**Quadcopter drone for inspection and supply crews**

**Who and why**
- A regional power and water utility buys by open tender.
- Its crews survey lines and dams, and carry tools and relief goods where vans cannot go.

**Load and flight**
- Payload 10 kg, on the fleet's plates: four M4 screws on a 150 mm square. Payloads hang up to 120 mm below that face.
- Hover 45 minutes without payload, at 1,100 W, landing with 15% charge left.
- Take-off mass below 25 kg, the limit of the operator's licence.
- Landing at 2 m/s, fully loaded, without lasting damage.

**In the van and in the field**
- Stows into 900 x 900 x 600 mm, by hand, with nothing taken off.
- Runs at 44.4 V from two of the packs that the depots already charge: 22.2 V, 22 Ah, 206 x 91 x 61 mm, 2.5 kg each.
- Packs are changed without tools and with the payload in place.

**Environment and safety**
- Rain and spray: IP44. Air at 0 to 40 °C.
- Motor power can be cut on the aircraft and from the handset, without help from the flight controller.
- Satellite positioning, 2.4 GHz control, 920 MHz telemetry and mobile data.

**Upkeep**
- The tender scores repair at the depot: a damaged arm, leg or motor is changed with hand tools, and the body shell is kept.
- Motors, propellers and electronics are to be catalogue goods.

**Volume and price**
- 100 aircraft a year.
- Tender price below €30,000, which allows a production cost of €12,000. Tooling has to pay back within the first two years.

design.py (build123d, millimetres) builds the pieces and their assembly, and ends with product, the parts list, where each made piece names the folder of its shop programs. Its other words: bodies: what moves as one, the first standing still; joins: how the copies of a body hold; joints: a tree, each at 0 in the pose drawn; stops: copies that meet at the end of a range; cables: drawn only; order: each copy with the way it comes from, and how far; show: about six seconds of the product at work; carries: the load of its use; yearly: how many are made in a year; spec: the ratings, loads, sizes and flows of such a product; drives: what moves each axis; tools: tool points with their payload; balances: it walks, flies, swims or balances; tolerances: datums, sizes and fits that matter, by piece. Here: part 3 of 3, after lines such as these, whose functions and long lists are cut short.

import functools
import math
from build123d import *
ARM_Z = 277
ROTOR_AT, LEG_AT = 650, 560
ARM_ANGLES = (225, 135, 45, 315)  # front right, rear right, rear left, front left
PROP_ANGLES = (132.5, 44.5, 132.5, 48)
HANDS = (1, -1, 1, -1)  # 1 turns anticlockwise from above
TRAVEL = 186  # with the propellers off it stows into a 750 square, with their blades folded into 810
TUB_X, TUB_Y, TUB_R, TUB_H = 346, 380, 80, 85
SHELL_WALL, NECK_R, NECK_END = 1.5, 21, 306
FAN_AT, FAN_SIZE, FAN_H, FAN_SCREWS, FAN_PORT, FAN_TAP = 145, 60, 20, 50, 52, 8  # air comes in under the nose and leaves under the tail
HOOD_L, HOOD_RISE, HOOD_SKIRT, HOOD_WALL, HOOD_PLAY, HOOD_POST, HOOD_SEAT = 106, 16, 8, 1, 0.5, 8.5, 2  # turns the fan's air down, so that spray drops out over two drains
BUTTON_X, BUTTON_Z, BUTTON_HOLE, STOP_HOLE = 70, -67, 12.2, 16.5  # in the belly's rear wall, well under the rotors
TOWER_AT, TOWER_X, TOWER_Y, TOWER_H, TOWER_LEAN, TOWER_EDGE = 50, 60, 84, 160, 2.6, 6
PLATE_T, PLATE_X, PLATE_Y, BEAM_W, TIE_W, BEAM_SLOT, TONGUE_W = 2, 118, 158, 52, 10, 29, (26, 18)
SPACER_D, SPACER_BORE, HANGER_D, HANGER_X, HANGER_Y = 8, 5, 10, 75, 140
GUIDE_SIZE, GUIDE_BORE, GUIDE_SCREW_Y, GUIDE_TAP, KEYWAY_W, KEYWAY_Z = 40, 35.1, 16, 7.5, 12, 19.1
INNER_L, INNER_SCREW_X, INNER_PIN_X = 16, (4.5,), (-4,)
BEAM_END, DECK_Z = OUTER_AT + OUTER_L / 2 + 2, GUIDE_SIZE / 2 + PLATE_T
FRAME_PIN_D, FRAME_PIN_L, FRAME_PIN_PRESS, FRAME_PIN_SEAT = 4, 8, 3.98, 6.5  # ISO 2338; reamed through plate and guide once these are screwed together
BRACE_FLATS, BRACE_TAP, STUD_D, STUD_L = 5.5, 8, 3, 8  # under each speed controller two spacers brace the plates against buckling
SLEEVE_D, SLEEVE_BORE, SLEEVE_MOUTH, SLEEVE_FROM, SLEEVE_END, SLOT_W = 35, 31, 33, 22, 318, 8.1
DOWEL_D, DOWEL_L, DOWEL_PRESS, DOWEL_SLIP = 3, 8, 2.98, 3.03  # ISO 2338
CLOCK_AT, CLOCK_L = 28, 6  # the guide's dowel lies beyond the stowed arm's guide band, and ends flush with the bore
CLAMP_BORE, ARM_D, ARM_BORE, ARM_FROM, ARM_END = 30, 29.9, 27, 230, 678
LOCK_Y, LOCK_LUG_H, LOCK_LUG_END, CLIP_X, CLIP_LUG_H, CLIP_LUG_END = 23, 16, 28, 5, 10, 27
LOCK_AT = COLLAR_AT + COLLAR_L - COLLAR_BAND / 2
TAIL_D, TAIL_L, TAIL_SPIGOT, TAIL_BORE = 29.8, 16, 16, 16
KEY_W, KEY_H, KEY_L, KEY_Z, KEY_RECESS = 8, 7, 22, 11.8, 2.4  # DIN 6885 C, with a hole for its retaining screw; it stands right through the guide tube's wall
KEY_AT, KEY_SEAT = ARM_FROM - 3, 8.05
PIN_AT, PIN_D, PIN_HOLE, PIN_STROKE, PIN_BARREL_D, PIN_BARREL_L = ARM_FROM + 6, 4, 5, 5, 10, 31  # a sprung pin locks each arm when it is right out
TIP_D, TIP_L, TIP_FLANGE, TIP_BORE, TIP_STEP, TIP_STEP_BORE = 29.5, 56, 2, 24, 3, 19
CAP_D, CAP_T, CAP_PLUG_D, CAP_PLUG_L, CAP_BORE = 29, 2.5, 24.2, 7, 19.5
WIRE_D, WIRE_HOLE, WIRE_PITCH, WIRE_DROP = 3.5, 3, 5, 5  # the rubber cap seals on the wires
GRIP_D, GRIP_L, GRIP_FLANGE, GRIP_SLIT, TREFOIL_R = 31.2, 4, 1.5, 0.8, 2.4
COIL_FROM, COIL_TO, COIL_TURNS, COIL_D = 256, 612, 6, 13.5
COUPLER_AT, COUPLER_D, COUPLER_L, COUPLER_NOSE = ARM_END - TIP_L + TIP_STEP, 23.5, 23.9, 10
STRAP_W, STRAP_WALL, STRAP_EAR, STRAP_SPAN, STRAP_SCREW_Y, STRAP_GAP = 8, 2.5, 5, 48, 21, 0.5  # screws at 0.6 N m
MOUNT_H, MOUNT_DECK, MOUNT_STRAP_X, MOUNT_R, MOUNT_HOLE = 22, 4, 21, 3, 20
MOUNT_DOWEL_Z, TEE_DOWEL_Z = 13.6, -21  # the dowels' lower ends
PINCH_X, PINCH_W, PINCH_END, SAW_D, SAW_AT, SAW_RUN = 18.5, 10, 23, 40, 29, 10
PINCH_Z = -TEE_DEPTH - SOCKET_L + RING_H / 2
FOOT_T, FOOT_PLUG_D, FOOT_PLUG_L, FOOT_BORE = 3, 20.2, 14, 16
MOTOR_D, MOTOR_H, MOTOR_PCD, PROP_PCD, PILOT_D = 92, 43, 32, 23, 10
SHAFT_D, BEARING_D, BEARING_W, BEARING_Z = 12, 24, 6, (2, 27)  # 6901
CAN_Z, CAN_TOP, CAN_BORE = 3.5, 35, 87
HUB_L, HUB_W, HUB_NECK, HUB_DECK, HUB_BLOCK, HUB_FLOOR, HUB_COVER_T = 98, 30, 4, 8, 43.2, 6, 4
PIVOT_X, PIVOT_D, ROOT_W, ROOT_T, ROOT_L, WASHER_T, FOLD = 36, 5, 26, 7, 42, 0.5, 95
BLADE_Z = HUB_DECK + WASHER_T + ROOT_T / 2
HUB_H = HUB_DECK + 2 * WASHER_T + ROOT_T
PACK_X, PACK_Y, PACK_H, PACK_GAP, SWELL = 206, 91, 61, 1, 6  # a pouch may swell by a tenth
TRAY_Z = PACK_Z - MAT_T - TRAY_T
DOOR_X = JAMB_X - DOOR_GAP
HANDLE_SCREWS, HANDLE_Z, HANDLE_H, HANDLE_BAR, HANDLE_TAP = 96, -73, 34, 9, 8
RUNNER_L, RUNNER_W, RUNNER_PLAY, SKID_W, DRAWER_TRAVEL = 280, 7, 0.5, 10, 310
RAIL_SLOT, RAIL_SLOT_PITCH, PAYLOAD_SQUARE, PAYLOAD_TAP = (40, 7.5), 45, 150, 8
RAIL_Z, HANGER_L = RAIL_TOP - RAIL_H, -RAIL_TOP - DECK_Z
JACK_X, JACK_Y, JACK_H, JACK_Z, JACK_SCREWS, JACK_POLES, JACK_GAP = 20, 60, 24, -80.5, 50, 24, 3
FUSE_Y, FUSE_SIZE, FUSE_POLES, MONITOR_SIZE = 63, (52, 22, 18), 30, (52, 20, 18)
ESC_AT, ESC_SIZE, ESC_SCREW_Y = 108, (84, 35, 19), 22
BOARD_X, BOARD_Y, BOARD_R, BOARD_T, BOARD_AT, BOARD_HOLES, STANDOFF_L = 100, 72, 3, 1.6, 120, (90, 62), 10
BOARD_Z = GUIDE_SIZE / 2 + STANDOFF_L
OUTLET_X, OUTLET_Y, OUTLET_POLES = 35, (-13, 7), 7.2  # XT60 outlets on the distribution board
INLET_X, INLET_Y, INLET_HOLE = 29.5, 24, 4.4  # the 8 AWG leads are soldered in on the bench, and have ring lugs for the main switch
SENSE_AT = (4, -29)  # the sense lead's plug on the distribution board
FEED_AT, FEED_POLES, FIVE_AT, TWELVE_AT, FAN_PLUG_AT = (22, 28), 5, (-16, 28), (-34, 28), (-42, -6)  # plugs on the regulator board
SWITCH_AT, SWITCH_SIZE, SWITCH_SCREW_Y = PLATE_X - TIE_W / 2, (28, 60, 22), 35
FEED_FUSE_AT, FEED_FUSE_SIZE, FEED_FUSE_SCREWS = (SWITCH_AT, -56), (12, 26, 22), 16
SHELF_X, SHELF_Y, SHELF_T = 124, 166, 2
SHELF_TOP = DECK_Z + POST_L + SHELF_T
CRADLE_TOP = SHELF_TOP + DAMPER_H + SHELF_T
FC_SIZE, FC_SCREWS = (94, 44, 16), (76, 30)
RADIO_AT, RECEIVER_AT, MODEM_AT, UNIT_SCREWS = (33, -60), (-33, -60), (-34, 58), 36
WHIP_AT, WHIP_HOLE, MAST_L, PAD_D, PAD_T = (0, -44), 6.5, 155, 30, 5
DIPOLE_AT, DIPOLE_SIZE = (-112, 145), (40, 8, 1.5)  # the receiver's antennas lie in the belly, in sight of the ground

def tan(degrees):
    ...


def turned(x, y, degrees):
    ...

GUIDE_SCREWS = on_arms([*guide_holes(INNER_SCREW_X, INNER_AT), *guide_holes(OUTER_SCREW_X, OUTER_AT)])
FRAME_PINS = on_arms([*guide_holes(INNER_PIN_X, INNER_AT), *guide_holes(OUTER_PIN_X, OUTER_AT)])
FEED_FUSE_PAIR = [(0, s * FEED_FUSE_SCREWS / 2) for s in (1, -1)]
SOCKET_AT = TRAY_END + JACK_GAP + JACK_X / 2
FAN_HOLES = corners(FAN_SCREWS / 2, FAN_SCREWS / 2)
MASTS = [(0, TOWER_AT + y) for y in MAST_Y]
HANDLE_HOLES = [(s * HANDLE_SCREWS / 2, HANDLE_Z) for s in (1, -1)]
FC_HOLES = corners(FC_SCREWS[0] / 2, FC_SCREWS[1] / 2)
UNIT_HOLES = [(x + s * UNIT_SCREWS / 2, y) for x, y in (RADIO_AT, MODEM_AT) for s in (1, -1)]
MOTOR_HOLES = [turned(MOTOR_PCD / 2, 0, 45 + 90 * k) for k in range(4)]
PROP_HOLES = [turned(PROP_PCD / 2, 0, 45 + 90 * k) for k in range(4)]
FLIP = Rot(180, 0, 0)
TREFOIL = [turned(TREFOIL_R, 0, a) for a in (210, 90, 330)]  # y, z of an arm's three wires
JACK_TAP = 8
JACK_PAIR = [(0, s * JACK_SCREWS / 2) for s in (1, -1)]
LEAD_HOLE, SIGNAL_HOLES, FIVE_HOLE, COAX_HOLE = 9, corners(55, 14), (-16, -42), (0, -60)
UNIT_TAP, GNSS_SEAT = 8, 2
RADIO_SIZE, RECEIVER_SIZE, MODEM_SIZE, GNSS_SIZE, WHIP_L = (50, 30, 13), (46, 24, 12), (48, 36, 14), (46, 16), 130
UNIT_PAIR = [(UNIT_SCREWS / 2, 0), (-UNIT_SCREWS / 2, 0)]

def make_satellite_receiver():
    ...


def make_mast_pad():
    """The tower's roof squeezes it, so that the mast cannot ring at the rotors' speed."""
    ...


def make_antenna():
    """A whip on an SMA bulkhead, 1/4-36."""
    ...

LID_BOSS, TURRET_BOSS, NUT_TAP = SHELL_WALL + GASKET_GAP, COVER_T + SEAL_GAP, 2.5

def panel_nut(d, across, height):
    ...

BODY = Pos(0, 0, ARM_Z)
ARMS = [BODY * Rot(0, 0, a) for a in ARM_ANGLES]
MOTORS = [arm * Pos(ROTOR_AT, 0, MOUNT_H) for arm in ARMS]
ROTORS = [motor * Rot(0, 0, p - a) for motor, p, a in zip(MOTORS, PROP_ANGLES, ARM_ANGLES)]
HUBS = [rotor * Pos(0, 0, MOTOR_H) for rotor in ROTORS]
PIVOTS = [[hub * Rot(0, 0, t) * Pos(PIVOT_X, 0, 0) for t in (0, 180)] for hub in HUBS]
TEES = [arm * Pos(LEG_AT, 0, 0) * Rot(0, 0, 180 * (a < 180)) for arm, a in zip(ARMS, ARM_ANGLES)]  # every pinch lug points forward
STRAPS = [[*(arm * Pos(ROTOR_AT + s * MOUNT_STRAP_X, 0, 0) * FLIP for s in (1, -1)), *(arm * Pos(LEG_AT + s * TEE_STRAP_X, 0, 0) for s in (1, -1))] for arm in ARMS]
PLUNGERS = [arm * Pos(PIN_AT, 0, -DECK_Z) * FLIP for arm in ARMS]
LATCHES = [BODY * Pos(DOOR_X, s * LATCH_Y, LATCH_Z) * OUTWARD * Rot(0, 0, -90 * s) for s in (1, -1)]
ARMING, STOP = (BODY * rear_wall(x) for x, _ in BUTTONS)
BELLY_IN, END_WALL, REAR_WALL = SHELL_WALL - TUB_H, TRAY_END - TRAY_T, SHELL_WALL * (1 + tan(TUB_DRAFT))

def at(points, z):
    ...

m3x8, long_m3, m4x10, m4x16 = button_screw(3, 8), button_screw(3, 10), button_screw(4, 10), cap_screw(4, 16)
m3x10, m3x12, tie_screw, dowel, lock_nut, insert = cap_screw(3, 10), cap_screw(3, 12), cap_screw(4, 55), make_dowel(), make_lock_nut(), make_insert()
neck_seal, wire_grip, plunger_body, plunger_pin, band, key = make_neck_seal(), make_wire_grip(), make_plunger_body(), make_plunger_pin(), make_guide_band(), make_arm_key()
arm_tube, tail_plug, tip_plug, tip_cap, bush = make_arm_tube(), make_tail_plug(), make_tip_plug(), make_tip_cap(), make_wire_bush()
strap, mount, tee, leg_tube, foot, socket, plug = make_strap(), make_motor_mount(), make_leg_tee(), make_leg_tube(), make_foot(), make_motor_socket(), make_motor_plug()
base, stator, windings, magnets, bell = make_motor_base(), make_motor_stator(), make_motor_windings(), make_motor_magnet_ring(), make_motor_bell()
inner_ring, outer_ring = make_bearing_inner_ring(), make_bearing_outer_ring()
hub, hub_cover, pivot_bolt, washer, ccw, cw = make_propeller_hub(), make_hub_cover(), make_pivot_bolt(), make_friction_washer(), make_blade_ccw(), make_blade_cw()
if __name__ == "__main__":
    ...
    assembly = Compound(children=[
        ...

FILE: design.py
        *[p * FLIP * m3x8 for p in at(UNIT_HOLES + MASTS, SHELF_TOP - SHELF_T)],  # Unit screw
        BODY * Pos(0, TOWER_AT, SHELF_TOP + MAST_L) * make_satellite_receiver(),  # Satellite receiver-1
        *[p * m3x8 for p in at(MASTS, SHELF_TOP + MAST_L + GNSS_SEAT)],  # Satellite receiver screw

        BODY * Pos(0, TOWER_AT, SHELF_TOP + MAST_L + GNSS_SIZE[1]) * make_mast_pad(),  # Mast pad-1
        BODY * Pos(*WHIP_AT, SHELF_TOP) * make_antenna(),  # Antenna-1
        BODY * Pos(*WHIP_AT, SHELF_TOP - SHELF_T) * FLIP * panel_nut(6.35, 8, 2),  # Antenna nut-1
        *[arm * Pos(ARM_FROM, 0, 0) * arm_tube for arm in ARMS],  # Arm tube
        *[arm * Pos(ARM_FROM, 0, 0) * tail_plug for arm in ARMS],  # Tail plug
        *[arm * Pos(ARM_FROM - TAIL_L, 0, 0) * bush for arm in ARMS],  # Wire bush
        *[arm * Pos(ARM_FROM - TAIL_L / 2, 0, 0) * band for arm in ARMS],  # Guide band
        *[arm * Pos(KEY_AT, 0, KEY_Z) * key for arm in ARMS],  # Arm key
        *[arm * Pos(KEY_AT, 0, KEY_Z + KEY_H - KEY_RECESS) * m3x8 for arm in ARMS],  # Key screw, thread lock
        *[arm * Pos(ARM_END, 0, 0) * tip_plug for arm in ARMS],  # Tip plug
        *[arm * Pos(COUPLER_AT + COUPLER_L, 0, 0) * socket for arm in ARMS],  # Motor socket
        *[arm * Pos(COUPLER_AT + COUPLER_L, 0, 0) * plug for arm in ARMS],  # Motor plug
        *[arm * Pos(ARM_END + TIP_FLANGE, 0, 0) * tip_cap for arm in ARMS],  # Tip cap
        *[arm * Pos(ROTOR_AT, 0, 0) * mount for arm in ARMS],  # Motor mount
        *[arm * Pos(ROTOR_AT - MOUNT_STRAP_X, 0, MOUNT_DOWEL_Z) * dowel for arm in ARMS],  # Mount dowel
        *[p * strap for four in STRAPS for p in four],  # Strap
        *[p * Pos(0, s * STRAP_SCREW_Y, STRAP_GAP + STRAP_EAR) * m3x12 for four in STRAPS for p in four for s in (1, -1)],  # Strap screw, thread lock
        *[p * tee for p in TEES],  # Leg tee
        *[p * Pos(0, 0, TEE_DOWEL_Z) * dowel for p in TEES],  # Tee dowel
        *[p * Pos(PINCH_X, -PINCH_W / 2, PINCH_Z) * Rot(90, 0, 0) * m3x10 for p in TEES],  # Pinch screw
        *[p * Pos(0, 0, FOOT_T - ARM_Z) * leg_tube for p in TEES],  # Leg tube
        *[p * Pos(0, 0, -ARM_Z) * foot for p in TEES],  # Foot
        *[p * Pos(x, y, -MOUNT_DECK) * FLIP * m4x10 for p in MOTORS for x, y in MOTOR_HOLES],  # Motor screw, thread lock
        *[p * base for p in MOTORS],  # Motor base
        *[p * stator for p in MOTORS],  # Motor stator
        *[p * windings for p in MOTORS],  # Motor windings
        *[p * Pos(0, 0, z) * outer_ring for p in MOTORS for z in BEARING_Z],  # Bearing outer ring
        *[p * Pos(0, 0, z) * inner_ring for p in ROTORS for z in BEARING_Z],  # Bearing inner ring
        *[p * magnets for p in ROTORS],  # Motor magnet ring
        *[p * bell for p in ROTORS],  # Motor bell
        *[p * hub for p in HUBS],  # Propeller hub
        *[p * Pos(x, y, HUB_FLOOR) * m3x12 for p in HUBS for x, y in PROP_HOLES],  # Hub screw, thread lock
        *[p * Pos(0, 0, HUB_H) * hub_cover for p in HUBS],  # Hub cover
        *[p * Pos(0, 0, HUB_DECK) * pivot_bolt for pair in PIVOTS for p in pair],  # Pivot bolt
        *[p * Pos(0, 0, z) * washer for pair in PIVOTS for p in pair for z in (HUB_DECK, HUB_H - WASHER_T)],  # Friction washer
        *[p * Pos(0, 0, BLADE_Z) * ccw for pair in PIVOTS[::2] for p in pair],  # Blade CCW
        *[p * Pos(0, 0, BLADE_Z) * cw for pair in PIVOTS[1::2] for p in pair],  # Blade CW
    ])


# ================================================================ product
def point(place, x=0, y=0, z=0):
    return [round(v, 3) for v in (place * Pos(x, y, z)).position]


def heading(place, x, y, z):
    return [round(v, 4) for v in ((place * Pos(x, y, z)).position - place.position).normalized()]


def copies(piece, count, k=0):
    """The k-th run of count copies of a piece."""
    return [f"{piece}-{k * count + i + 1}" for i in range(count)]


def made(piece, material, finish):
    return {piece: {"folder": piece.lower().replace(" ", "_"), "material": material, "finish": finish}}


def thread(d, pitch, start, end, male=False):
    return {"male": male, "d": d, "pitch": pitch, "from": list(start), "to": list(end)}


def tapped(d, pitch, places, start, end):
    return [thread(d, pitch, (x, y, start), (x, y, end)) for x, y in places]


ALLOY, BLACK, GLOSS, CARBON, RUBBER = "aluminium 6061-T6", "#1b1b1d anodised aluminium", "#131315 gloss paint", "#3a3938 plastic", "black rubber"
MOTOR = "brushless outrunner motor 8012, 24N28P, 100 rpm/V, 44.4 V 1800 W peak, sensorless, on two 6901 bearings"
PROPELLER = "folding propeller 29 x 10 in, carbon-filled polymer, with hub"
PLUNGER = "spring index plunger M6, thread 6 long, pin 4, stroke 5, aluminium body"
LATCH = "quarter-turn wing latch with ball detents, on a post bored for an M4 cap screw"
DRAWER_CONNECTOR = "of a blind-mate drawer connector, two floating 8 mm contacts and four signal pins, 60 V, 110 A lasting, 180 A peak"
CENTRE = [(0, 0)]

PIECES = {
    **made("Upper shell", "ASA", GLOSS), **made("Lower shell", "ASA", GLOSS), **made("Seam strip", "ASA", "black plastic"), **made("Turret", "ASA", GLOSS),
    **made("Lid", "phenolic laminate", "#161617 plastic"), **made("Door", "phenolic laminate", "#161617 plastic"),
    **made("Porch", "PA12", GLOSS), **made("Fan hood", "PA12", "white plastic"), **made("Runner", "ASA", "black plastic"), **made("Skid", "ASA", "black plastic"), **made("Screw guard", "ASA", "black plastic"),
    **made("Avionics shelf", "phenolic laminate", CARBON), **made("Controller plate", "phenolic laminate", CARBON),
    **made("Lid gasket", "foam", "black foam"), **made("Door gasket", "foam", "black foam"), **made("Turret gasket", "foam", "black foam"),
    **made("Battery mat", "foam", "black foam"), **made("Side pad", "foam", "black foam"), **made("Mast pad", "foam", "black foam"), **made("Neck seal", "foam", "black foam"),
    **made("Tip cap", "rubber EPDM", RUBBER), **made("Foot", "rubber EPDM", RUBBER), **made("Wire grip", "rubber EPDM", RUBBER), **made("Liner", "acetal (POM)", "white plastic"),
    **made("Battery tray", "aluminium 5052-H32", "aluminium"),
    **made("Guide tube", "aluminium 7075-T6", BLACK), **made("Pin saddle", "aluminium 7075-T6", BLACK),
    **{k: v for piece in ("Lower plate", "Upper plate", "Guide", "Outer guide", "Collar", "Spacer", "Hanger", "Hanger web", "Shelf post", "Mast", "Payload rail",
                          "Tail plug", "Tip plug", "Motor mount", "Strap", "Leg tee") for k, v in made(piece, ALLOY, BLACK).items()},
    # The arm is the landing spring: lengthwise S-glass under its carbon skin makes it strong but no stiffer, as a stiffer tube would land harder and ring in hover
    "Arm tube": {"bought": "roll-wrapped hybrid tube 30 x 27 x 448, 0.9 of unidirectional S-glass between carbon fabric skins at 45 degrees (35 GPa, 600 MPa or more in bending), "
                           "ground to 29.9, notched and drilled", "material": "carbon fibre and S-glass laminate", "finish": CARBON, "grams": 102},
    "Leg tube": {"bought": "roll-wrapped carbon tube 22 x 20 x 255, ground to 21.9", "material": "carbon fibre", "finish": CARBON, "grams": 25},
    "Wiper": {"bought": "ORING 30x1.5", "material": "rubber EPDM", "finish": RUBBER},
    "Wire bush": {"bought": "nylon snap bushing (cable grommet) for a 16 hole", "material": "nylon", "finish": "black plastic", "grams": 1.5},
    "Guide band": {"bought": "PTFE piston guide strip 9.7 x 1.5, cut to 83", "material": "PTFE", "finish": "white plastic", "grams": 2.6, "flexible": True},
    "Arm key": {"bought": "parallel key DIN 6885 C 8 x 7 x 22, bored for a retaining screw", "finish": "stainless steel", "grams": 8},
    "Brace": {"bought": "hexagon spacer M3 x 40, female at both ends", "material": "aluminium", "finish": BLACK, "grams": 2.5,
              "threads": [*tapped(3, 0.5, CENTRE, 0, BRACE_TAP), *tapped(3, 0.5, CENTRE, GUIDE_SIZE, GUIDE_SIZE - BRACE_TAP)]},
    "Plunger body": {"bought": PLUNGER, "material": "aluminium", "finish": BLACK, "grams": 5, "threads": [thread(6, 1, (0, 0, 4), (0, 0, -2), True)]},
    "Plunger pin": {"bought": PLUNGER, "finish": "black stainless steel", "grams": 5},
    "Motor socket": {"bought": "keyed three-pole socket with 3.5 mm bullets, 60 A, on a retractile lead of three 14 AWG cores", "finish": "#d8b020 plastic", "grams": 7},
    "Motor plug": {"bought": "keyed three-pole plug with 3.5 mm bullets, 60 A", "finish": "#d8b020 plastic", "grams": 7},
    "Lock lever": {"bought": "adjustable clamping lever M4 x 16, with nylon patch", "finish": "black plastic", "grams": 12, "threads": [thread(4, 0.7, (0, 0, 0), (0, 0, -LOCK_LUG_H), True)]},
    "Motor base": {"bought": MOTOR, "material": "aluminium", "finish": BLACK, "grams": 65, "threads": tapped(4, 0.7, MOTOR_HOLES, 0, 8)},
    "Motor stator": {"bought": MOTOR, "finish": "steel", "grams": 150},
    "Motor windings": {"bought": MOTOR, "finish": "copper", "grams": 75},
    "Motor magnet ring": {"bought": MOTOR, "finish": BLACK, "grams": 105},
    "Motor bell": {"bought": MOTOR, "material": "aluminium", "finish": BLACK, "grams": 65, "threads": tapped(3, 0.5, PROP_HOLES, MOTOR_H, CAN_TOP)},
    "Bearing outer ring": {"bought": MOTOR, "finish": "steel", "grams": 7}, "Bearing inner ring": {"bought": MOTOR, "finish": "steel", "grams": 3},
    "Propeller hub": {"bought": PROPELLER, "material": "aluminium", "finish": BLACK, "grams": 30, "threads": tapped(4, 0.7, [(PIVOT_X, 0), (-PIVOT_X, 0)], HUB_DECK, HUB_NECK)},
    "Hub cover": {"bought": PROPELLER, "material": "aluminium", "finish": BLACK, "grams": 13},
    "Pivot bolt": {"bought": PROPELLER, "finish": "stainless steel", "grams": 3, "threads": [thread(4, 0.7, (0, 0, 0), (0, 0, HUB_NECK - HUB_DECK), True)]},
    "Friction washer": {"bought": PROPELLER, "finish": "black plastic", "grams": 0.2},
    "Blade CCW": {"bought": PROPELLER, "finish": "#4a4a4c plastic", "grams": 52}, "Blade CW": {"bought": PROPELLER, "finish": "#4a4a4c plastic", "grams": 52},
    "Battery": {"bought": "LiPo battery pack 6S 22.2 V 22 Ah (488 Wh) with balance lead and thermistor", "finish": "#24508f plastic", "grams": 2490},
    "Cell monitor": {"bought": "battery management (BMS) and protection module for 12 cells and two thermistors, CAN, 0.3 W", "finish": "dark grey plastic", "grams": 20},
    "Battery strap": {"bought": "hook-and-loop strap 20 x 650", "material": "fabric", "finish": "#b02a22 fabric", "grams": 10},
    "Battery socket": {"bought": "socket " + DRAWER_CONNECTOR, "finish": "black plastic", "grams": 38, "threads": tapped(3, 0.5, JACK_PAIR, 0, JACK_TAP)},
    "Battery plug": {"bought": "plug " + DRAWER_CONNECTOR, "finish": "black plastic", "grams": 38, "threads": [thread(3, 0.5, (0, y, 0), (-JACK_TAP, y, 0)) for _, y in JACK_PAIR]},
    "Handle": {"bought": "bow handle, 96 between its M4 bushes", "finish": "black plastic", "grams": 15, "threads": tapped(4, 0.7, [(y, 0) for y, _ in HANDLE_HOLES], 0, HANDLE_TAP)},
    "Latch post": {"bought": LATCH, "finish": "stainless steel", "grams": 2},
    "Latch wing": {"bought": LATCH, "material": "aluminium", "finish": BLACK, "grams": 4},
    "Rail tape": {"bought": "double-sided acrylic foam tape 12 x 200 x 1", "material": "foam", "finish": "dark grey foam", "grams": 1.5},
    "Main switch": {"bought": "solid-state main switch (DC contactor) with pre-charge and two enable inputs, 60 V 200 A", "material": "aluminium", "finish": BLACK, "grams": 70},
    "Fan": {"bought": "axial fan 60 x 20, 12 V 2.4 W, 0.7 m3/min, IP55, with M3 bushes", "finish": "black plastic", "grams": 48,
            "threads": [*tapped(3, 0.5, FAN_HOLES, 0, FAN_TAP), *tapped(3, 0.5, FAN_HOLES, FAN_H, FAN_H - FAN_TAP)]},
    "Fan filter": {"bought": "splash-proof vent guard for a 60 fan, with 0.5 mm stainless mesh", "finish": "black plastic", "grams": 8},
    "Main fuse": {"bought": "MIDI bolt-down fuse 150 A 58 V in a covered holder", "finish": "black plastic", "grams": 30, "threads": tapped(3, 0.5, UNIT_PAIR, 0, UNIT_TAP)},
    "Avionics fuse": {"bought": "mini blade fuse 3 A 58 V in a sealed holder", "finish": "black plastic", "grams": 8, "threads": tapped(3, 0.5, FEED_FUSE_PAIR, 0, UNIT_TAP)},
    "Well grommet": {"bought": "rubber grommet 32 x 38 x 45 for a 2 mm panel", "material": "rubber EPDM", "finish": RUBBER, "grams": 5},
    "Distribution board": {"bought": "power distribution board 12S 60 V, 100 A lasting, 200 A peak, with current and voltage sensor and four XT60 outlets", "material": "FR4", "finish": "green", "grams": 40},
    "Regulator board": {"bought": "converter board, 60 V in, 5 V 5 A and 12 V 3 A out", "material": "FR4", "finish": "green", "grams": 25},
    "Speed controller": {"bought": "brushless speed controller (ESC) 12S 52 V 80 A, potted", "material": "aluminium", "finish": BLACK, "grams": 100},
    "Flight controller": {"bought": "flight controller with gyroscopes, accelerometers and barometer, 5 V 3 W", "finish": "#d9661a plastic", "grams": 75, "threads": tapped(3, 0.5, FC_HOLES, 0, UNIT_TAP)},
    "Telemetry radio": {"bought": "telemetry radio 920 MHz, 5 V 4 W", "finish": "dark grey plastic", "grams": 22, "threads": tapped(3, 0.5, UNIT_PAIR, 0, UNIT_TAP)},
    "Modem": {"bought": "LTE modem with built-in antenna, 12 V 5 W", "finish": "grey plastic", "grams": 35, "threads": tapped(3, 0.5, UNIT_PAIR, 0, UNIT_TAP)},
    "Receiver": {"bought": "radio-control receiver 2.4 GHz with two antenna sockets, 5 V 0.5 W", "finish": "black plastic", "grams": 12},
    "Receiver antenna": {"bought": "self-adhesive dipole antenna 2.4 GHz on a coaxial lead", "finish": "black plastic", "grams": 1},
    "Satellite receiver": {"bought": "GNSS receiver with compass, 5 V 0.5 W", "finish": "white plastic", "grams": 30},
    "Antenna": {"bought": "whip antenna 920 MHz on an SMA bulkhead", "finish": "black plastic", "grams": 12, "threads": [thread(6.35, 0.706, (0, 0, 0), (0, 0, -8), True)]},
    "Antenna nut": {"bought": "SMA nut 1/4-36", "finish": "brass", "grams": 0.5, "threads": tapped(6.35, 0.706, CENTRE, 0, 2)},
    "Damper": {"bought": "silicone vibration damper ball 12 x 17", "material": "silicone", "finish": "#2f8fd0 rubber", "grams": 1},
    "Arming button": {"bought": "sealed push button switch M12 x 0.75 with LED, 5 V", "finish": "black plastic", "grams": 8, "threads": [thread(12, 0.75, (0, 0, 0), (0, 0, -10), True)]},
    "Button nut": {"bought": "panel nut M12 x 0.75", "finish": "stainless steel", "grams": 1.5, "threads": tapped(12, 0.75, CENTRE, 0, 2.5)},
    "Stop button": {"bought": "latching stop button M16 x 1 with a red mushroom head, normally closed, IP65, 60 V", "finish": "#c0281e plastic", "grams": 14, "threads": [thread(16, 1, (0, 0, 0), (0, 0, -10), True)]},
    "Stop button nut": {"bought": "panel nut M16 x 1", "finish": "black plastic", "grams": 0.5, "threads": tapped(16, 1, CENTRE, 0, 3)},
    "Star knob": {"bought": "star knob screw M4 x 10, with nylon patch", "finish": "black plastic", "grams": 4, "threads": [thread(4, 0.7, (0, 0, 0), (0, 0, -10), True)]},
    **{piece: {"bought": f"closed-end bonding standoff M{d}, boss {boss:.1f} high", "finish": "stainless steel", "grams": d - 1, "threads": tapped(d, pitch, CENTRE, boss, boss - NUT_TAP * d)}
       for piece, d, pitch, boss in (("Lid nut", 3, 0.5, LID_BOSS), ("Turret nut", 4, 0.7, TURRET_BOSS))},
    "Clinch nut": {"bought": "CLINCH M3"}, "Plunger nut": {"bought": "CLINCH M6"}, "Standoff": {"bought": "STANDOFF M3x10"}, "Latch insert": {"bought": "INSERT M4x6"},
    "Brace stud": {"bought": f"STUD M{STUD_D}x{STUD_L}", "finish": "stainless steel"}, "Guide dowel": {"bought": f"ISO2338 {DOWEL_D}x{CLOCK_L}", "finish": "stainless steel"},
    **{piece: {"bought": f"ISO2338 {DOWEL_D}x{DOWEL_L}", "finish": "stainless steel"} for piece in ("Mount dowel", "Tee dowel")},
    **{piece: {"bought": f"ISO2338 {FRAME_PIN_D}x{FRAME_PIN_L}", "finish": "stainless steel"} for piece in ("Lower frame dowel", "Upper frame dowel")},
    # Screws in the lid and the shell have a nylon patch, as liquid lock cracks ASA; the other standard screws all take thread lock, though not all are named so
    "Filter screw": {"bought": "ISO7380 M3x10", "finish": "black stainless steel"}, "Filter nut": {"bought": "ISO10511 M3", "finish": "stainless steel"},
    **{piece: {"bought": "ISO4762 M4x16", "finish": "black stainless steel"} for piece in ("Rail screw, thread lock", "Latch screw")},
    "Controller screw": {"bought": "ISO7380 M3x10", "finish": "stainless steel"},
    "Hanger screw, thread lock": {"bought": "ISO4762 M4x55", "finish": "stainless steel"},
    **{piece: {"bought": "ISO7380 M4x10", "finish": "stainless steel"} for piece in ("Motor screw, thread lock", "Handle screw")},
    **{piece: {"bought": f"ISO4762 M3x{length}", "finish": "stainless steel"}
       for piece, length in (("Pinch screw", 10), ("Collar screw, thread lock", 10), ("Hub screw, thread lock", 12), ("Strap screw, thread lock", 12))},
    **{piece: {"bought": "ISO7380 M3x8", "finish": "stainless steel"}
       for piece in ("Lower frame screw, thread lock", "Upper frame screw, thread lock", "Post screw, thread lock", "Key screw, thread lock", "Lid screw", "Tray screw", "Socket screw",
                     "Switch screw", "Fuse screw", "Hood screw", "Board screw", "Shelf screw", "Flight controller screw", "Unit screw", "Satellite receiver screw")},
}

BODIES, JOINTS, STOPS, DRIVES, JOINS = {"frame": ["Lower plate-1"]}, [], [], [], []
for k, (arm, hand) in enumerate(zip(ARMS, HANDS)):
    n = k + 1
    blades = copies("Blade CCW" if hand > 0 else "Blade CW", 2, k // 2)
    BODIES[f"lever {n}"], BODIES[f"pin {n}"] = [f"Lock lever-{n}"], [f"Plunger pin-{n}"]
    BODIES[f"arm {n}"] = [*(f"{piece}-{n}" for piece in ("Arm tube", "Tail plug", "Wire bush", "Guide band", "Arm key", "Key screw, thread lock", "Tip plug", "Tip cap", "Motor socket", "Motor plug",
                                                         "Motor mount", "Mount dowel", "Leg tee", "Tee dowel", "Pinch screw", "Leg tube", "Foot", "Motor base", "Motor stator", "Motor windings")),
                          *copies("Strap", 4, k), *copies("Strap screw, thread lock", 8, k), *copies("Motor screw, thread lock", 4, k), *copies("Bearing outer ring", 2, k)]
    BODIES[f"rotor {n}"] = [*(f"{piece}-{n}" for piece in ("Motor bell", "Motor magnet ring", "Propeller hub", "Hub cover")),
                            *copies("Bearing inner ring", 2, k), *copies("Hub screw, thread lock", 4, k), *copies("Pivot bolt", 2, k), *copies("Friction washer", 4, k)]
    JOINTS += [  # the pulled pin and half a turn of the lever free the arm, and the rest of the lever's range only takes it out; a rotor turns all round only with its arm out
        {"name": f"lock {n}", "type": "screw", "on": "frame", "moves": f"lever {n}", "at": point(arm, LOCK_AT, LOCK_Y), "axis": [0, 0, 1], "pitch": 0.7, "range": [0, 24 * 360], "comes_out": True},
        {"name": f"pull {n}", "type": "slide", "on": "frame", "moves": f"pin {n}", "at": point(PLUNGERS[k]), "axis": [0, 0, -1], "range": [0, PIN_STROKE],
         "holds_by": [f"Plunger body-{n}", f"Plunger pin-{n}"]},
        {"name": f"stow {n}", "type": "slide", "on": "frame", "moves": f"arm {n}", "at": point(arm, NECK_END), "axis": heading(arm, -1, 0, 0), "range": [0, TRAVEL],
         "after": {f"lock {n}": 180, f"pull {n}": PIN_STROKE}, "holds_by": [f"Collar-{n}", f"Arm tube-{n}"]},
        {"name": f"rotor {n}", "type": "hinge", "on": f"arm {n}", "moves": f"rotor {n}", "at": point(MOTORS[k]), "axis": [0, 0, hand]}]
    STOPS += [{"joint": f"stow {n}", "at": end, "between": [f"Arm key-{n}", f"Guide tube-{n}"]} for end in (0, TRAVEL)]
    DRIVES.append({"joint": f"rotor {n}", "by": [f"Motor stator-{n}", f"Motor magnet ring-{n}"], "rated": 2.6, "peak": 4, "speed": 22500, "brake": False})
    for side, name, pivot, washer_name in zip("ab", blades, PIVOTS[k], copies("Friction washer", 4, k)[::2]):
        BODIES[f"blade {n}{side}"] = [name]
        JOINTS.append({"name": f"fold {n}{side}", "type": "hinge", "on": f"rotor {n}", "moves": f"blade {n}{side}", "at": point(pivot, z=BLADE_Z), "axis": [0, 0, 1],
                       "range": [-FOLD, FOLD], "holds_by": [washer_name, name]})
        STOPS += [{"joint": f"fold {n}{side}", "at": end, "between": [name, f"Propeller hub-{n}"]} for end in (-FOLD, FOLD)]
    JOINS += [[f"Guide tube-{n}", f"{other}-{n}", "glue"] for other in ("Guide", "Outer guide", "Hanger web", "Pin saddle", "Neck seal")]
    JOINS += [[name, other, "press"] for side in ("Lower", "Upper") for i, name in enumerate(copies(f"{side} frame dowel", len(FRAME_PINS) // 4, k))
              for other in (f"{side} plate-1", f"Guide-{n}" if i < 2 * len(INNER_PIN_X) else f"Outer guide-{n}")]
    JOINS += [[f"Seam strip-{n}", shell, "glue"] for shell in ("Upper shell-1", "Lower shell-1")]
    JOINS += [[f"Collar-{n}", f"Guide tube-{n}", "clamp"], [f"Wire grip-{n}", f"Guide tube-{n}", "press"], [f"Plunger nut-{n}", "Lower plate-1", "press"],
              [f"Hanger web-{n}", f"Outer guide-{n}", "glue"], [f"Guide dowel-{n}", f"Guide-{n}", "press"], [f"Mount dowel-{n}", f"Motor mount-{n}", "press"], [f"Tee dowel-{n}", f"Leg tee-{n}", "press"],
              [f"Tail plug-{n}", f"Arm tube-{n}", "glue"], [f"Tip plug-{n}", f"Arm tube-{n}", "glue"], [f"Tip cap-{n}", f"Tip plug-{n}", "press"], [f"Wire bush-{n}", f"Tail plug-{n}", "snap"],
              [f"Motor plug-{n}", f"Motor socket-{n}", "press"],  # held by its sprung contacts and pulled by hand
              [f"Leg tee-{n}", f"Leg tube-{n}", "clamp"], [f"Foot-{n}", f"Leg tube-{n}", "press"],
              [f"Damper-{n}", "Avionics shelf-1", "snap"], [f"Damper-{n}", "Controller plate-1", "snap"], [f"Turret nut-{n}", "Lid-1", "glue"]]
    JOINS += [[name, f"Arm tube-{n}", "clamp"] for name in copies("Strap", 4, k)]

BODIES["drawer"] = ["Battery tray-1", "Door-1", "Door gasket-1", "Handle-1", "Battery plug-1", "Main fuse-1", "Cell monitor-1", *copies("Tray screw", 4),
                    *(name for piece in ("Handle screw", "Battery mat", "Side pad", "Battery", "Battery strap") for name in copies(piece, 2))]
for n, (latch, side) in enumerate(zip(LATCHES, (1, -1)), 1):
    BODIES[f"wing {n}"] = [f"Latch wing-{n}"]
    JOINTS.append({"name": f"latch {n}", "type": "hinge", "on": "frame", "moves": f"wing {n}", "at": point(latch), "axis": [-side, 0, 0], "range": [0, 90],
                   "holds_by": [f"Latch post-{n}", f"Latch wing-{n}"]})
    JOINS += [[f"Latch insert-{n}", "Porch-1", "press"], [f"Rail tape-{n}", f"Payload rail-{n}", "glue"],
              *([f"{piece}-{n}", "Lower shell-1", "glue"] for piece in ("Rail tape", "Runner", "Receiver antenna")),
              *([f"{piece}-{n}", "Battery tray-1", "glue"] for piece in ("Battery mat", "Side pad")),
              *([f"Battery strap-{n}", other, "tie"] for other in ("Battery tray-1", f"Battery-{n}"))]  # drawn tight and closed by hook and loop
JOINTS.append({"name": "drawer", "type": "slide", "on": "frame", "moves": "drawer", "at": point(BODY, DOOR_X, 0, TRAY_Z), "axis": [-1, 0, 0], "range": [0, DRAWER_TRAVEL], "comes_out": True,
               "after": {"latch 1": 90, "latch 2": 90}, "holds_by": ["Latch wing-1", "Door-1"]})
STOPS.append({"joint": "drawer", "at": 0, "between": ["Door-1", "Porch-1"]})
JOINS += [["Upper shell-1", "Lower shell-1", "glue"], ["Porch-1", "Lower shell-1", "glue"], ["Skid-1", "Lower shell-1", "glue"],
          ["Receiver-1", "Avionics shelf-1", "glue"],  # double-sided tape, as under the monitor, the guard, the gaskets, the pads and the mats
          ["Cell monitor-1", "Battery tray-1", "glue"], ["Screw guard-1", "Lower plate-1", "glue"],
          ["Lid gasket-1", "Upper shell-1", "glue"], ["Door gasket-1", "Door-1", "glue"], ["Turret gasket-1", "Lid-1", "glue"],
          ["Mast pad-1", "Satellite receiver-1", "glue"], ["Well grommet-1", "Upper plate-1", "snap"],
          *([name, "Upper shell-1", "glue"] for name in copies("Lid nut", 12)),
          *([name, "Lower plate-1", "press"] for name in copies("Brace stud", 8)),
          *([name, "Upper plate-1", "press"] for name in (*copies("Clinch nut", 2), *copies("Standoff", 8)))]  # self-clinching: the sheet flows into their grooves

ABOVE, BELOW, RIGHT, LEFT = [0, 0, 1], [0, 0, -1], [-1, 0, 0], [1, 0, 0]


def put(names, way=None, travel=30):
    step = {"put": [names] if isinstance(names, str) else names}
    return {**step, "from": way, "travel": travel} if way else step


def group(name, steps, way, travel):
    return [{"group": name, "steps": steps}, put("@" + name, way, travel)]


# The arms, motors and power wiring are fitted and tried on the open frame; shell, avionics and propellers follow
ORDER = [put("Lower plate-1"), put([*copies("Plunger nut", 4), *copies("Brace stud", 8)], BELOW), put(copies("Brace", 8), ABOVE)]
for k, arm in enumerate(ARMS):
    n, out, back = k + 1, heading(arm, 1, 0, 0), heading(arm, -1, 0, 0)
    ORDER += group(f"guide {n}", [put(f"Guide tube-{n}"), put(f"Outer guide-{n}", out, 180), put(f"Hanger web-{n}", back, 150),
                                  put(f"Guide-{n}", back), put(f"Guide dowel-{n}", BELOW), put(f"Pin saddle-{n}", BELOW), put(f"Neck seal-{n}", out)], ABOVE, 50)
# Both plates are screwed on and reamed with the guides, and the frame is blown clean, before the arms go in
ORDER += [put(copies("Lower frame screw, thread lock", len(GUIDE_SCREWS)), BELOW), put(copies("Spacer", 4), ABOVE, 50),
          *group("deck", [put("Upper plate-1"), put(copies("Clinch nut", 2), BELOW), put(copies("Standoff", 8), BELOW), put("Well grommet-1", ABOVE),
                          put([*copies("Shelf post", 4), "Avionics fuse-1"], ABOVE), put([*copies("Post screw, thread lock", 4), *copies("Fuse screw", 2)], BELOW)], ABOVE, 40),
          put(copies("Upper frame screw, thread lock", len(GUIDE_SCREWS)), ABOVE), put(copies("Upper frame dowel", len(FRAME_PINS)), ABOVE),
          put(copies("Lower frame dowel", len(FRAME_PINS)), BELOW), put("Screw guard-1", BELOW)]
for k, arm in enumerate(ARMS):
    n, out, back = k + 1, heading(arm, 1, 0, 0), heading(arm, -1, 0, 0)
    ORDER += [*group(f"tube {n}", [put(f"Arm tube-{n}"), put(f"Tail plug-{n}", back), put(f"Wire bush-{n}", back), {"put": [f"Guide band-{n}"], "in_place": "wound"},
                                   put(f"Tip plug-{n}", out, 70), put(f"Motor socket-{n}", out, 70)], out, 120),
              {"put": [f"Wire grip-{n}"], "path": [[round((GRIP_L + 0.5) * v, 3) for v in back], [0, 0, 45]]},
              put(f"Arm key-{n}", ABOVE), put(f"Key screw, thread lock-{n}", ABOVE),
              *group(f"liner {n}", [put(f"Liner-{n}"), put(f"Wiper-{n}", out)], out, 410), put(f"Collar-{n}", out, 380), put(f"Collar screw, thread lock-{n}", ABOVE), put(f"Lock lever-{n}", ABOVE),
              put([f"Plunger body-{n}", f"Plunger pin-{n}"], BELOW)]
ORDER += [put(copies("Hanger", 4), BELOW), put(copies("Hanger screw, thread lock", 4), ABOVE, 70),
          put([*copies("Speed controller", 4), "Main switch-1"], ABOVE), put([*copies("Controller screw", 8), *copies("Switch screw", 2)], ABOVE),
          put(["Distribution board-1", "Regulator board-1"], ABOVE), put(copies("Board screw", 8), ABOVE)]
for k, arm in enumerate(ARMS):
    n, out, straps, screws = k + 1, heading(arm, 1, 0, 0), copies("Strap", 4, k), copies("Strap screw, thread lock", 8, k)
    ORDER += [*group(f"leg {n}", [put(f"Leg tee-{n}"), put(f"Tee dowel-{n}", ABOVE), put(f"Leg tube-{n}", BELOW, 40), put(f"Pinch screw-{n}", heading(TEES[k], 0, -1, 0)), put(f"Foot-{n}", BELOW)], BELOW, 30),
              put(straps[2:], ABOVE), put(screws[4:], ABOVE),
              *group(f"motor {n}", [put([*(f"Motor {part}-{n}" for part in ("base", "stator", "windings", "magnet ring", "bell")), *copies("Bearing outer ring", 2, k), *copies("Bearing inner ring", 2, k)]),
                                    put(f"Motor mount-{n}", BELOW), put(f"Mount dowel-{n}", BELOW), put(copies("Motor screw, thread lock", 4, k), BELOW)], ABOVE, 40),
              put(straps[:2], BELOW), put(screws[:4], BELOW), put(f"Motor plug-{n}", out, 50), put(f"Tip cap-{n}", out)]  # the cap is threaded on the motor's wires before their plug
ORDER += [*group("bottom", [put("Lower shell-1"), *group("porch", [put("Porch-1"), put(copies("Latch insert", 2), RIGHT)], BELOW, 100),
                            put([*copies("Runner", 2), "Skid-1", "Battery socket-1", "Fan-1", *copies("Receiver antenna", 2)], ABOVE, 100), put(copies("Socket screw", 2), BELOW),
                            put(copies("Fan filter", 2), BELOW), put(copies("Filter screw", 8), BELOW), put(copies("Filter nut", 4), ABOVE), put("Fan hood-1", ABOVE, 100), put(copies("Hood screw", 2), ABOVE),
                            put(["Arming button-1", "Stop button-1"], heading(STOP, 0, 0, 1)), put(["Button nut-1", "Stop button nut-1"], heading(STOP, 0, 0, -1))], BELOW, 120),
          put(copies("Rail tape", 2), BELOW), put(copies("Payload rail", 2), BELOW), put(copies("Rail screw, thread lock", 4), BELOW), put(copies("Seam strip", 4), ABOVE, 100),
          *group("top", [put("Upper shell-1"), put(copies("Lid nut", 12), BELOW)], ABOVE, 120),
          *group("avionics", [put("Avionics shelf-1"), put(["Telemetry radio-1", "Modem-1", "Receiver-1", *copies("Mast", 2), "Antenna-1"], ABOVE), put([*copies("Unit screw", 6), "Antenna nut-1"], BELOW),
                              put("Satellite receiver-1", ABOVE), put(copies("Satellite receiver screw", 2), ABOVE), put("Mast pad-1", ABOVE), put(copies("Damper", 4), ABOVE),
                              *group("autopilot", [put("Controller plate-1"), put("Flight controller-1", ABOVE), put(copies("Flight controller screw", 4), BELOW)], ABOVE, 30)], ABOVE, 60),
          put(copies("Shelf screw", 4), ABOVE, 180), put("Lid gasket-1", ABOVE, 180),
          *group("lid", [put("Lid-1"), put(copies("Turret nut", 4), BELOW), put("Turret gasket-1", ABOVE)], ABOVE, 180),
          put(copies("Lid screw", 12), ABOVE), put("Turret-1", ABOVE, 170), put(copies("Star knob", 4), ABOVE)]
for k in range(4):
    ORDER += [put([f"Propeller hub-{k + 1}", f"Hub cover-{k + 1}", *copies("Pivot bolt", 2, k), *copies("Friction washer", 4, k), *BODIES[f"blade {k + 1}a"], *BODIES[f"blade {k + 1}b"]], ABOVE),
              put(copies("Hub screw, thread lock", 4, k), ABOVE)]
ORDER += [*group("packs", [put("Battery tray-1"), *group("door", [put("Door-1"), put("Door gasket-1", LEFT)], RIGHT, 30), put("Handle-1", RIGHT), put(copies("Handle screw", 2), LEFT),
                           put(["Battery plug-1", "Main fuse-1", "Cell monitor-1"], RIGHT), put(copies("Tray screw", 4), LEFT),
                           put(copies("Battery mat", 2), ABOVE), put(copies("Side pad", 2), ABOVE), put(copies("Battery", 2), ABOVE, 70),
                           {"put": copies("Battery strap", 2), "in_place": "threaded"}], RIGHT, 400),
          *(put([f"Latch post-{n}", f"Latch wing-{n}"], RIGHT, 100) for n in (1, 2)), put(copies("Latch screw", 2), RIGHT, 100)]


def bends(body, place, path, radius):
    """A cable's way through the corners of a path, each rounded to radius."""
    spots = [Vector(p) for p in path]
    ways = [(b - a).normalized() for a, b in zip(spots, spots[1:])]
    marks = [(spots[0], ways[0])]
    for corner, before, after in zip(spots[1:], ways, ways[1:]):
        back = radius * tan(before.get_angle(after) / 2)
        marks += [(corner - before * back, before), (corner + after * back, after)]
    marks.append((spots[-1], ways[-1]))
    return [[body, point(place, *p), heading(place, *w)] for i, (p, w) in enumerate(marks) if not i or (p - marks[i - 1][0]).length > 0.5]


def lead(d, colour, *path, radius=None, body="frame"):
    return {"d": d, "finish": colour + " rubber", "through": bends(body, BODY, path, radius or 3.2 * d)}


def coil(body, arm, start):
    """One core of an arm's retractile lead, a point at each quarter turn."""
    pitch = (COIL_TO - COIL_FROM) / COIL_TURNS
    return [[body, point(arm, COIL_FROM + pitch * k / 4, *turned(COIL_D / 2, 0, start + 90 * k)), heading(arm, pitch, *turned(0, math.pi * COIL_D, start + 90 * k))]
            for k in range(1, 4 * COIL_TURNS)]


# Rail 44.4 V, 63 A loaded and 160 A peak: two 6S packs, linked in series > 150 A main fuse in the string's plus lead, on the drawer > drawer connector > 8 AWG > main switch > 8 AWG
#     > distribution board (shunt) > four XT60 > 12 AWG > speed controllers. The main switch charges their capacitors before it closes, so the connector mates without a spark.
# Rail 44.4 V, 0.5 A: the main switch's battery terminals, ahead of its contact > 3 A avionics fuse > XT30 > regulator board. It is live while the drawer is home, and drawing that switches all off.
# Rail 5 V, 1.6 A: regulator board > latching JST VH plug, which fits no 12 V socket > flight controller, which feeds the satellite receiver, the receiver and the telemetry radio through their leads.
# Rail 12 V, 0.7 A: regulator board > two JST XH plugs of one pin-out > modem and fan. The fan's 0.3 m3/min through hood and filters, with the skin, carries 145 W away at 16 K, and keeps the barometer at outside pressure.
#     Both boards are coated against damp.
# Motors 1 to 4: each on its 80 A speed controller, by three 14 AWG wires and a plug in the arm's tip; no encoders and no brakes. Each controller has a signal pair from the flight controller.
# Sensors: current and voltage by the sense lead; each cell's voltage and both thermistors by the packs' balance leads > cell monitor > the connector's signal pins > flight controller,
#     which refuses to arm or flies home on a weak cell or a hot pack; position and heading by the lead on the masts.
# Stop: the main switch closes only while the stop button is out and the receiver's cut channel says run, which the receiver holds on a lost link. Either opens it, with no word
#     from the flight controller; receiver, telemetry and GNSS stay on, so a cut stands until it is taken back. The arming button only enables the controllers' signal.
# Each arm's lead is set in a coil that is 140 long when free, 170 when stowed and 356 in flight, so it always draws its straight end, which the wire grip anchors, into the arm.
#     Stowed, it swells to 25 across in the 27 bore, and bends at 3.6 diameters.
# Leads end in keyed plugs or ring lugs, and the arms' in bullets at the controllers; but for the drawer's and the motors' plugs, they are drawn straight to their unit or board
CABLES = []
BOARD_TOP, ESC_Z, LOOM_Z, FC_Z = BOARD_Z + BOARD_T, DECK_Z + 9, 72, CRADLE_TOP + 10
ESC_IN, ESC_OUT, FC_X, FC_Y = ESC_AT - ESC_SIZE[0] / 2, ESC_AT + ESC_SIZE[0] / 2, FC_SIZE[0] / 2, FC_SIZE[1] / 2

for k, (arm, angle) in enumerate(zip(ARMS, ARM_ANGLES)):
    body, out, loop = f"arm {k + 1}", heading(arm, 1, 0, 0), ARM_END + TIP_FLANGE + CAP_T + 11
    for side, (y, z) in enumerate(TREFOIL, -1):
        well, start = 7.5 + z, math.degrees(math.atan2(z, y))
        CABLES.append({"d": WIRE_D, "finish": RUBBER, "through": [
            *bends("frame", arm, [(ESC_IN, side * WIRE_PITCH, ESC_Z), (well, side * 4, ESC_Z), (well, y, z), (SLEEVE_FROM + GRIP_L, y, z)], 10.6),
            *([body, point(arm, x, y, z), out] for x in (ARM_FROM - TAIL_L, ARM_FROM + TAIL_SPIGOT)), *coil(body, arm, start),
            [body, point(arm, COUPLER_AT, *turned(WIRE_PITCH, 0, start)), out]]})
        y = side * WIRE_PITCH
        CABLES.append({"d": WIRE_D, "finish": RUBBER, "through": bends(body, arm, [(COUPLER_AT + 2 * COUPLER_L, y, -WIRE_DROP), (loop, y, -WIRE_DROP), (loop, y, MOUNT_H)], 11)})
    sx, sy = (round(math.copysign(1, v)) for v in turned(1, 0, angle))
    for pole, colour in ((1, "red"), (-1, "black")):
        start, rise = (turned(x, pole * 6 * sx, angle) for x in (ESC_OUT, ESC_OUT + 25))
        y = BOARD_AT + OUTLET_Y[sy > 0] + pole * OUTLET_POLES / 2
        across = [(rise[0], y, LOOM_Z)] if sy < 0 else []
        CABLES.append(lead(4.5, colour, (*start, ESC_Z), (*rise, ESC_Z), (*rise, LOOM_Z), *across, (sx * OUTLET_X, y, LOOM_Z), (sx * OUTLET_X, y, BOARD_TOP)))
    x, y = sx * SIGNAL_HOLES[0][0], sy * SIGNAL_HOLES[0][1]
    socket_at = turned(ESC_IN + 4, 0, angle)
    CABLES.append(lead(2, "white", (sx * FC_X, y, FC_Z), (x, y, FC_Z), (x, y, 56), (*socket_at, 56), (*socket_at, DECK_Z + ESC_SIZE[2])))

MAIN_R, PACK_END, PLUG_TOP, SOCKET_TOP = 18.5, PACK_X / 2, JACK_Z + FUSE_SIZE[1] / 2, JACK_Z + JACK_H / 2
DROP_X, RISE_X, MONITOR_TOP = PACK_END + MAIN_R, SOCKET_AT + 3, JACK_Z + MONITOR_SIZE[1] / 2
SWITCH_Z, SWITCH_TOP, SWITCH_IN, SWITCH_BACK = DECK_Z + SWITCH_SIZE[2] / 2, DECK_Z + SWITCH_SIZE[2], SWITCH_AT + SWITCH_SIZE[0] / 2, SWITCH_AT - SWITCH_SIZE[0] / 2
for y, colour in ((FUSE_Y + FUSE_POLES / 2, "red"), (-JACK_POLES / 2, "black")):
    CABLES.append(lead(6, colour, (PACK_END, y, PLUG_TOP + MAIN_R), (DROP_X, y, PLUG_TOP + MAIN_R), (DROP_X, y, PLUG_TOP), radius=MAIN_R, body="drawer"))
for s, colour, lane, turn in ((1, "red", SWITCH_BACK + 12, PLATE_Y), (-1, "black", SWITCH_BACK + 4, BOARD_AT + INLET_Y)):
    y, z, inlet = s * JACK_POLES / 2, SWITCH_TOP + MAIN_R, (-s * INLET_X, BOARD_AT + INLET_Y)
    CABLES += [lead(6, colour, (RISE_X, y, SOCKET_TOP), (RISE_X, y, SWITCH_Z), (SWITCH_IN, y, SWITCH_Z), radius=MAIN_R),
               lead(6, colour, (lane, 12, SWITCH_TOP), (lane, 12, z), (lane, turn, z), (*inlet, z), (*inlet, BOARD_TOP), radius=MAIN_R)]
FEED_PLUS, FEED_MINUS = ((FEED_AT[0] + pole * FEED_POLES / 2, FEED_AT[1] - BOARD_AT) for pole in (1, -1))
FEED_X, FEED_Z, FEED_RUN, (FEED_FUSE_X, FEED_FUSE_Y) = SWITCH_IN + 8, SWITCH_TOP - 3, 59, FEED_FUSE_AT
CABLES += [lead(2.2, "red", (SWITCH_IN, JACK_POLES / 2, FEED_Z), (FEED_X, JACK_POLES / 2, FEED_Z), (FEED_X, FEED_FUSE_Y, FEED_Z), (FEED_FUSE_X + FEED_FUSE_SIZE[0] / 2, FEED_FUSE_Y, FEED_Z)),
           lead(2.2, "red", (FEED_FUSE_X - FEED_FUSE_SIZE[0] / 2, FEED_FUSE_Y, FEED_Z), (94, FEED_FUSE_Y, FEED_Z), (94, FEED_FUSE_Y, FEED_RUN), (*FEED_PLUS, FEED_RUN), (*FEED_PLUS, BOARD_TOP)),
           lead(2.2, "black", (SWITCH_IN, -JACK_POLES / 2 - 5, SWITCH_Z), (FEED_X, -JACK_POLES / 2 - 5, SWITCH_Z), (FEED_X, -78, SWITCH_Z), (FEED_X, -78, FEED_RUN + 3),
                (*FEED_MINUS, FEED_RUN + 3), (*FEED_MINUS, BOARD_TOP))]
FIVE, TWELVE, FAN_PLUG = ((x, y - BOARD_AT) for x, y in (FIVE_AT, TWELVE_AT, FAN_PLUG_AT))
SENSE, FAN_LEAD, FUSE_STUD = (SENSE_AT[0], SENSE_AT[1] + BOARD_AT), (HOOD_L / 2 + 7, -FAN_AT - 23), (DROP_X, FUSE_Y - FUSE_POLES / 2)
RECEIVER_SIDE, DIPOLE_TOP, BUTTON_LEAD = RECEIVER_AT[0] - RECEIVER_SIZE[0] / 2, BELLY_IN + DIPOLE_SIZE[2], TUB_Y / 2 - 17
CABLES += [
    lead(6, "black", (PACK_END, 12, -35), (DROP_X, 12, -35), (DROP_X, -70, -35), (PACK_END, -70, -35), radius=MAIN_R, body="drawer"),
    lead(6, "red", (*FUSE_STUD, PLUG_TOP), (*FUSE_STUD, PLUG_TOP + MAIN_R), (DROP_X, JACK_POLES / 2, PLUG_TOP + MAIN_R), (DROP_X, JACK_POLES / 2, PLUG_TOP),
         radius=(FUSE_STUD[1] - JACK_POLES / 2) / 2, body="drawer"),
    lead(3, "white", (PACK_END, -80, -58), (DROP_X, -80, -58), (DROP_X, -80, MONITOR_TOP), body="drawer"),
    lead(3, "white", (PACK_END, 28, -60), (113.5, 28, -60), (113.5, -44, -60), (113.5, -44, MONITOR_TOP), body="drawer"),
    lead(2, "grey", (DROP_X, MONITOR_SIZE[0] / 2 - FUSE_Y, JACK_Z), (DROP_X, -JACK_Y / 2, JACK_Z), body="drawer"),
    lead(2, "grey", (RISE_X, 0, SOCKET_TOP), (RISE_X, 0, 80), (60, 0, 80), (60, 0, FC_Z), (FC_X, 0, FC_Z)),
    lead(2, "grey", (BUTTON_X, BUTTON_LEAD, BUTTON_Z + 8), (BUTTON_X, BUTTON_LEAD, 50), (84, 12, 50), (84, 12, SWITCH_Z), (SWITCH_BACK, 12, SWITCH_Z)),
    lead(2, "grey", (RECEIVER_AT[0], RECEIVER_AT[1] - RECEIVER_SIZE[1] / 2, 80), (RECEIVER_AT[0], -92, 80), (RECEIVER_AT[0], -92, 66), (84, -92, 66), (84, -12, 66),
         (84, -12, SWITCH_Z), (SWITCH_BACK, -12, SWITCH_Z)),
    lead(2, "grey", (-BUTTON_X, BUTTON_LEAD, BUTTON_Z + 6), (-BUTTON_X, BUTTON_LEAD, 46), (-BUTTON_X, 66, 46), (32, 66, 46), (32, 66, FC_Z), (32, FC_Y, FC_Z)),
    lead(2.5, "grey", (*FAN_PLUG, BOARD_TOP), (*FAN_PLUG, 52), (*FAN_LEAD, 52), (*FAN_LEAD, BELLY_IN + 4), (FAN_SIZE / 2, FAN_LEAD[1], BELLY_IN + 4)),
    *(lead(1.5, "black", (RECEIVER_SIDE, RECEIVER_AT[1] + 6 * s, 77), (x, RECEIVER_AT[1] + 6 * s, 77), (x, 166 * s, 77), (x, 166 * s, -75),
           (DIPOLE_AT[0], s * DIPOLE_AT[1], -75), (DIPOLE_AT[0], s * DIPOLE_AT[1], DIPOLE_TOP)) for s, x in ((-1, -66), (1, -88))),
    lead(3, "grey", (*FIVE, BOARD_TOP), (*FIVE, 58), (*FIVE_HOLE, 58), (*FIVE_HOLE, FC_Z), (FIVE_HOLE[0], -FC_Y, FC_Z)),
    lead(3, "grey", (*TWELVE, BOARD_TOP), (*TWELVE, 58), (*MODEM_AT, 58), (*MODEM_AT, SHELF_TOP)),
    lead(2.5, "grey", (*SENSE, BOARD_TOP), (*SENSE, 52), (16, 52, 52), (16, 52, FC_Z), (16, FC_Y, FC_Z)),
    lead(2.5, "black", (9, FC_Y, FC_Z), (9, TOWER_AT, FC_Z), (9, TOWER_AT, SHELF_TOP + MAST_L)),
    lead(2.5, "grey", (-26, FC_Y, FC_Z + 2), (-26, 48, FC_Z + 2), (-26, 48, SHELF_TOP + MODEM_SIZE[2])),
    lead(2.5, "grey", (26, -FC_Y, FC_Z), (26, -54, FC_Z), (26, -54, SHELF_TOP + RADIO_SIZE[2])),
    lead(2.5, "grey", (-30, -FC_Y, FC_Z), (-30, -54, FC_Z), (-30, -54, SHELF_TOP + RECEIVER_SIZE[2])),
    lead(2.5, "grey", (RADIO_AT[0] - RADIO_SIZE[0] / 2, COAX_HOLE[1], SHELF_TOP + 8), (*COAX_HOLE, SHELF_TOP + 8), (*COAX_HOLE, 57), (*WHIP_AT, 57), (*WHIP_AT, SHELF_TOP - 8)),
]

ALL = range(1, 5)
FOLDED = {}  # for carrying, each pair of blades lies along one side of the square
for n, arm_angle, prop_angle, hand in zip(ALL, ARM_ANGLES, PROP_ANGLES, HANDS):
    swing = 90 if (prop_angle - arm_angle) % 360 < 180 else -90
    FOLDED.update({f"rotor {n}": -hand * (prop_angle % 90), f"fold {n}a": swing, f"fold {n}b": -swing})
FOLDED.update({"latch 1": 90, "latch 2": 90})
FREED = {**{f"lock {n}": 180 for n in ALL}, **{f"pull {n}": PIN_STROKE for n in ALL}, "drawer": DRAWER_TRAVEL // 2}
product = {
    "name": "Industrial quadcopter drone",
    "yearly": 100,
    "pieces": PIECES, "bodies": BODIES, "joins": JOINS, "joints": JOINTS, "stops": STOPS, "drives": DRIVES, "cables": CABLES, "order": ORDER,
    "tools": [{"on": "Payload rail-1", "at": point(BODY, z=RAIL_Z), "payload_kg": 10}],  # the payload is screwed to the two rails; this is the point midway between them
    "carries": [{"on": copies("Payload rail", 2), "newtons": 98}],
    "tolerances": {"together": [[f"{side} plate", guide] for side in ("Lower", "Upper") for guide in ("Guide", "Outer guide")]},
    "balances": True,
    "show": [{"move": FOLDED, "seconds": 0.7}, {"move": FREED, "seconds": 0.6}, {"move": {f"stow {n}": TRAVEL for n in ALL}, "seconds": 0.7},
             {"move": {f"stow {n}": 0 for n in ALL}, "seconds": 0.7}, {"move": dict.fromkeys(FREED, 0), "seconds": 0.6}, {"move": dict.fromkeys(FOLDED, 0), "seconds": 0.6},
             {"move": {f"rotor {n}": 2160 for n in ALL}, "seconds": 2.6, "steady": True}],
    "spec": {"grams": 12300, "volts": 44.4, "watts": 1100, "run_hours": 0.75, "ip": 44, "use": "outdoor, wet",
             "loads": [{"on": "Payload rail-1", "newtons": 760, "way": BELOW, "at": point(BODY, HANGER_X, PAYLOAD_SQUARE / 2, RAIL_Z)}]},
}
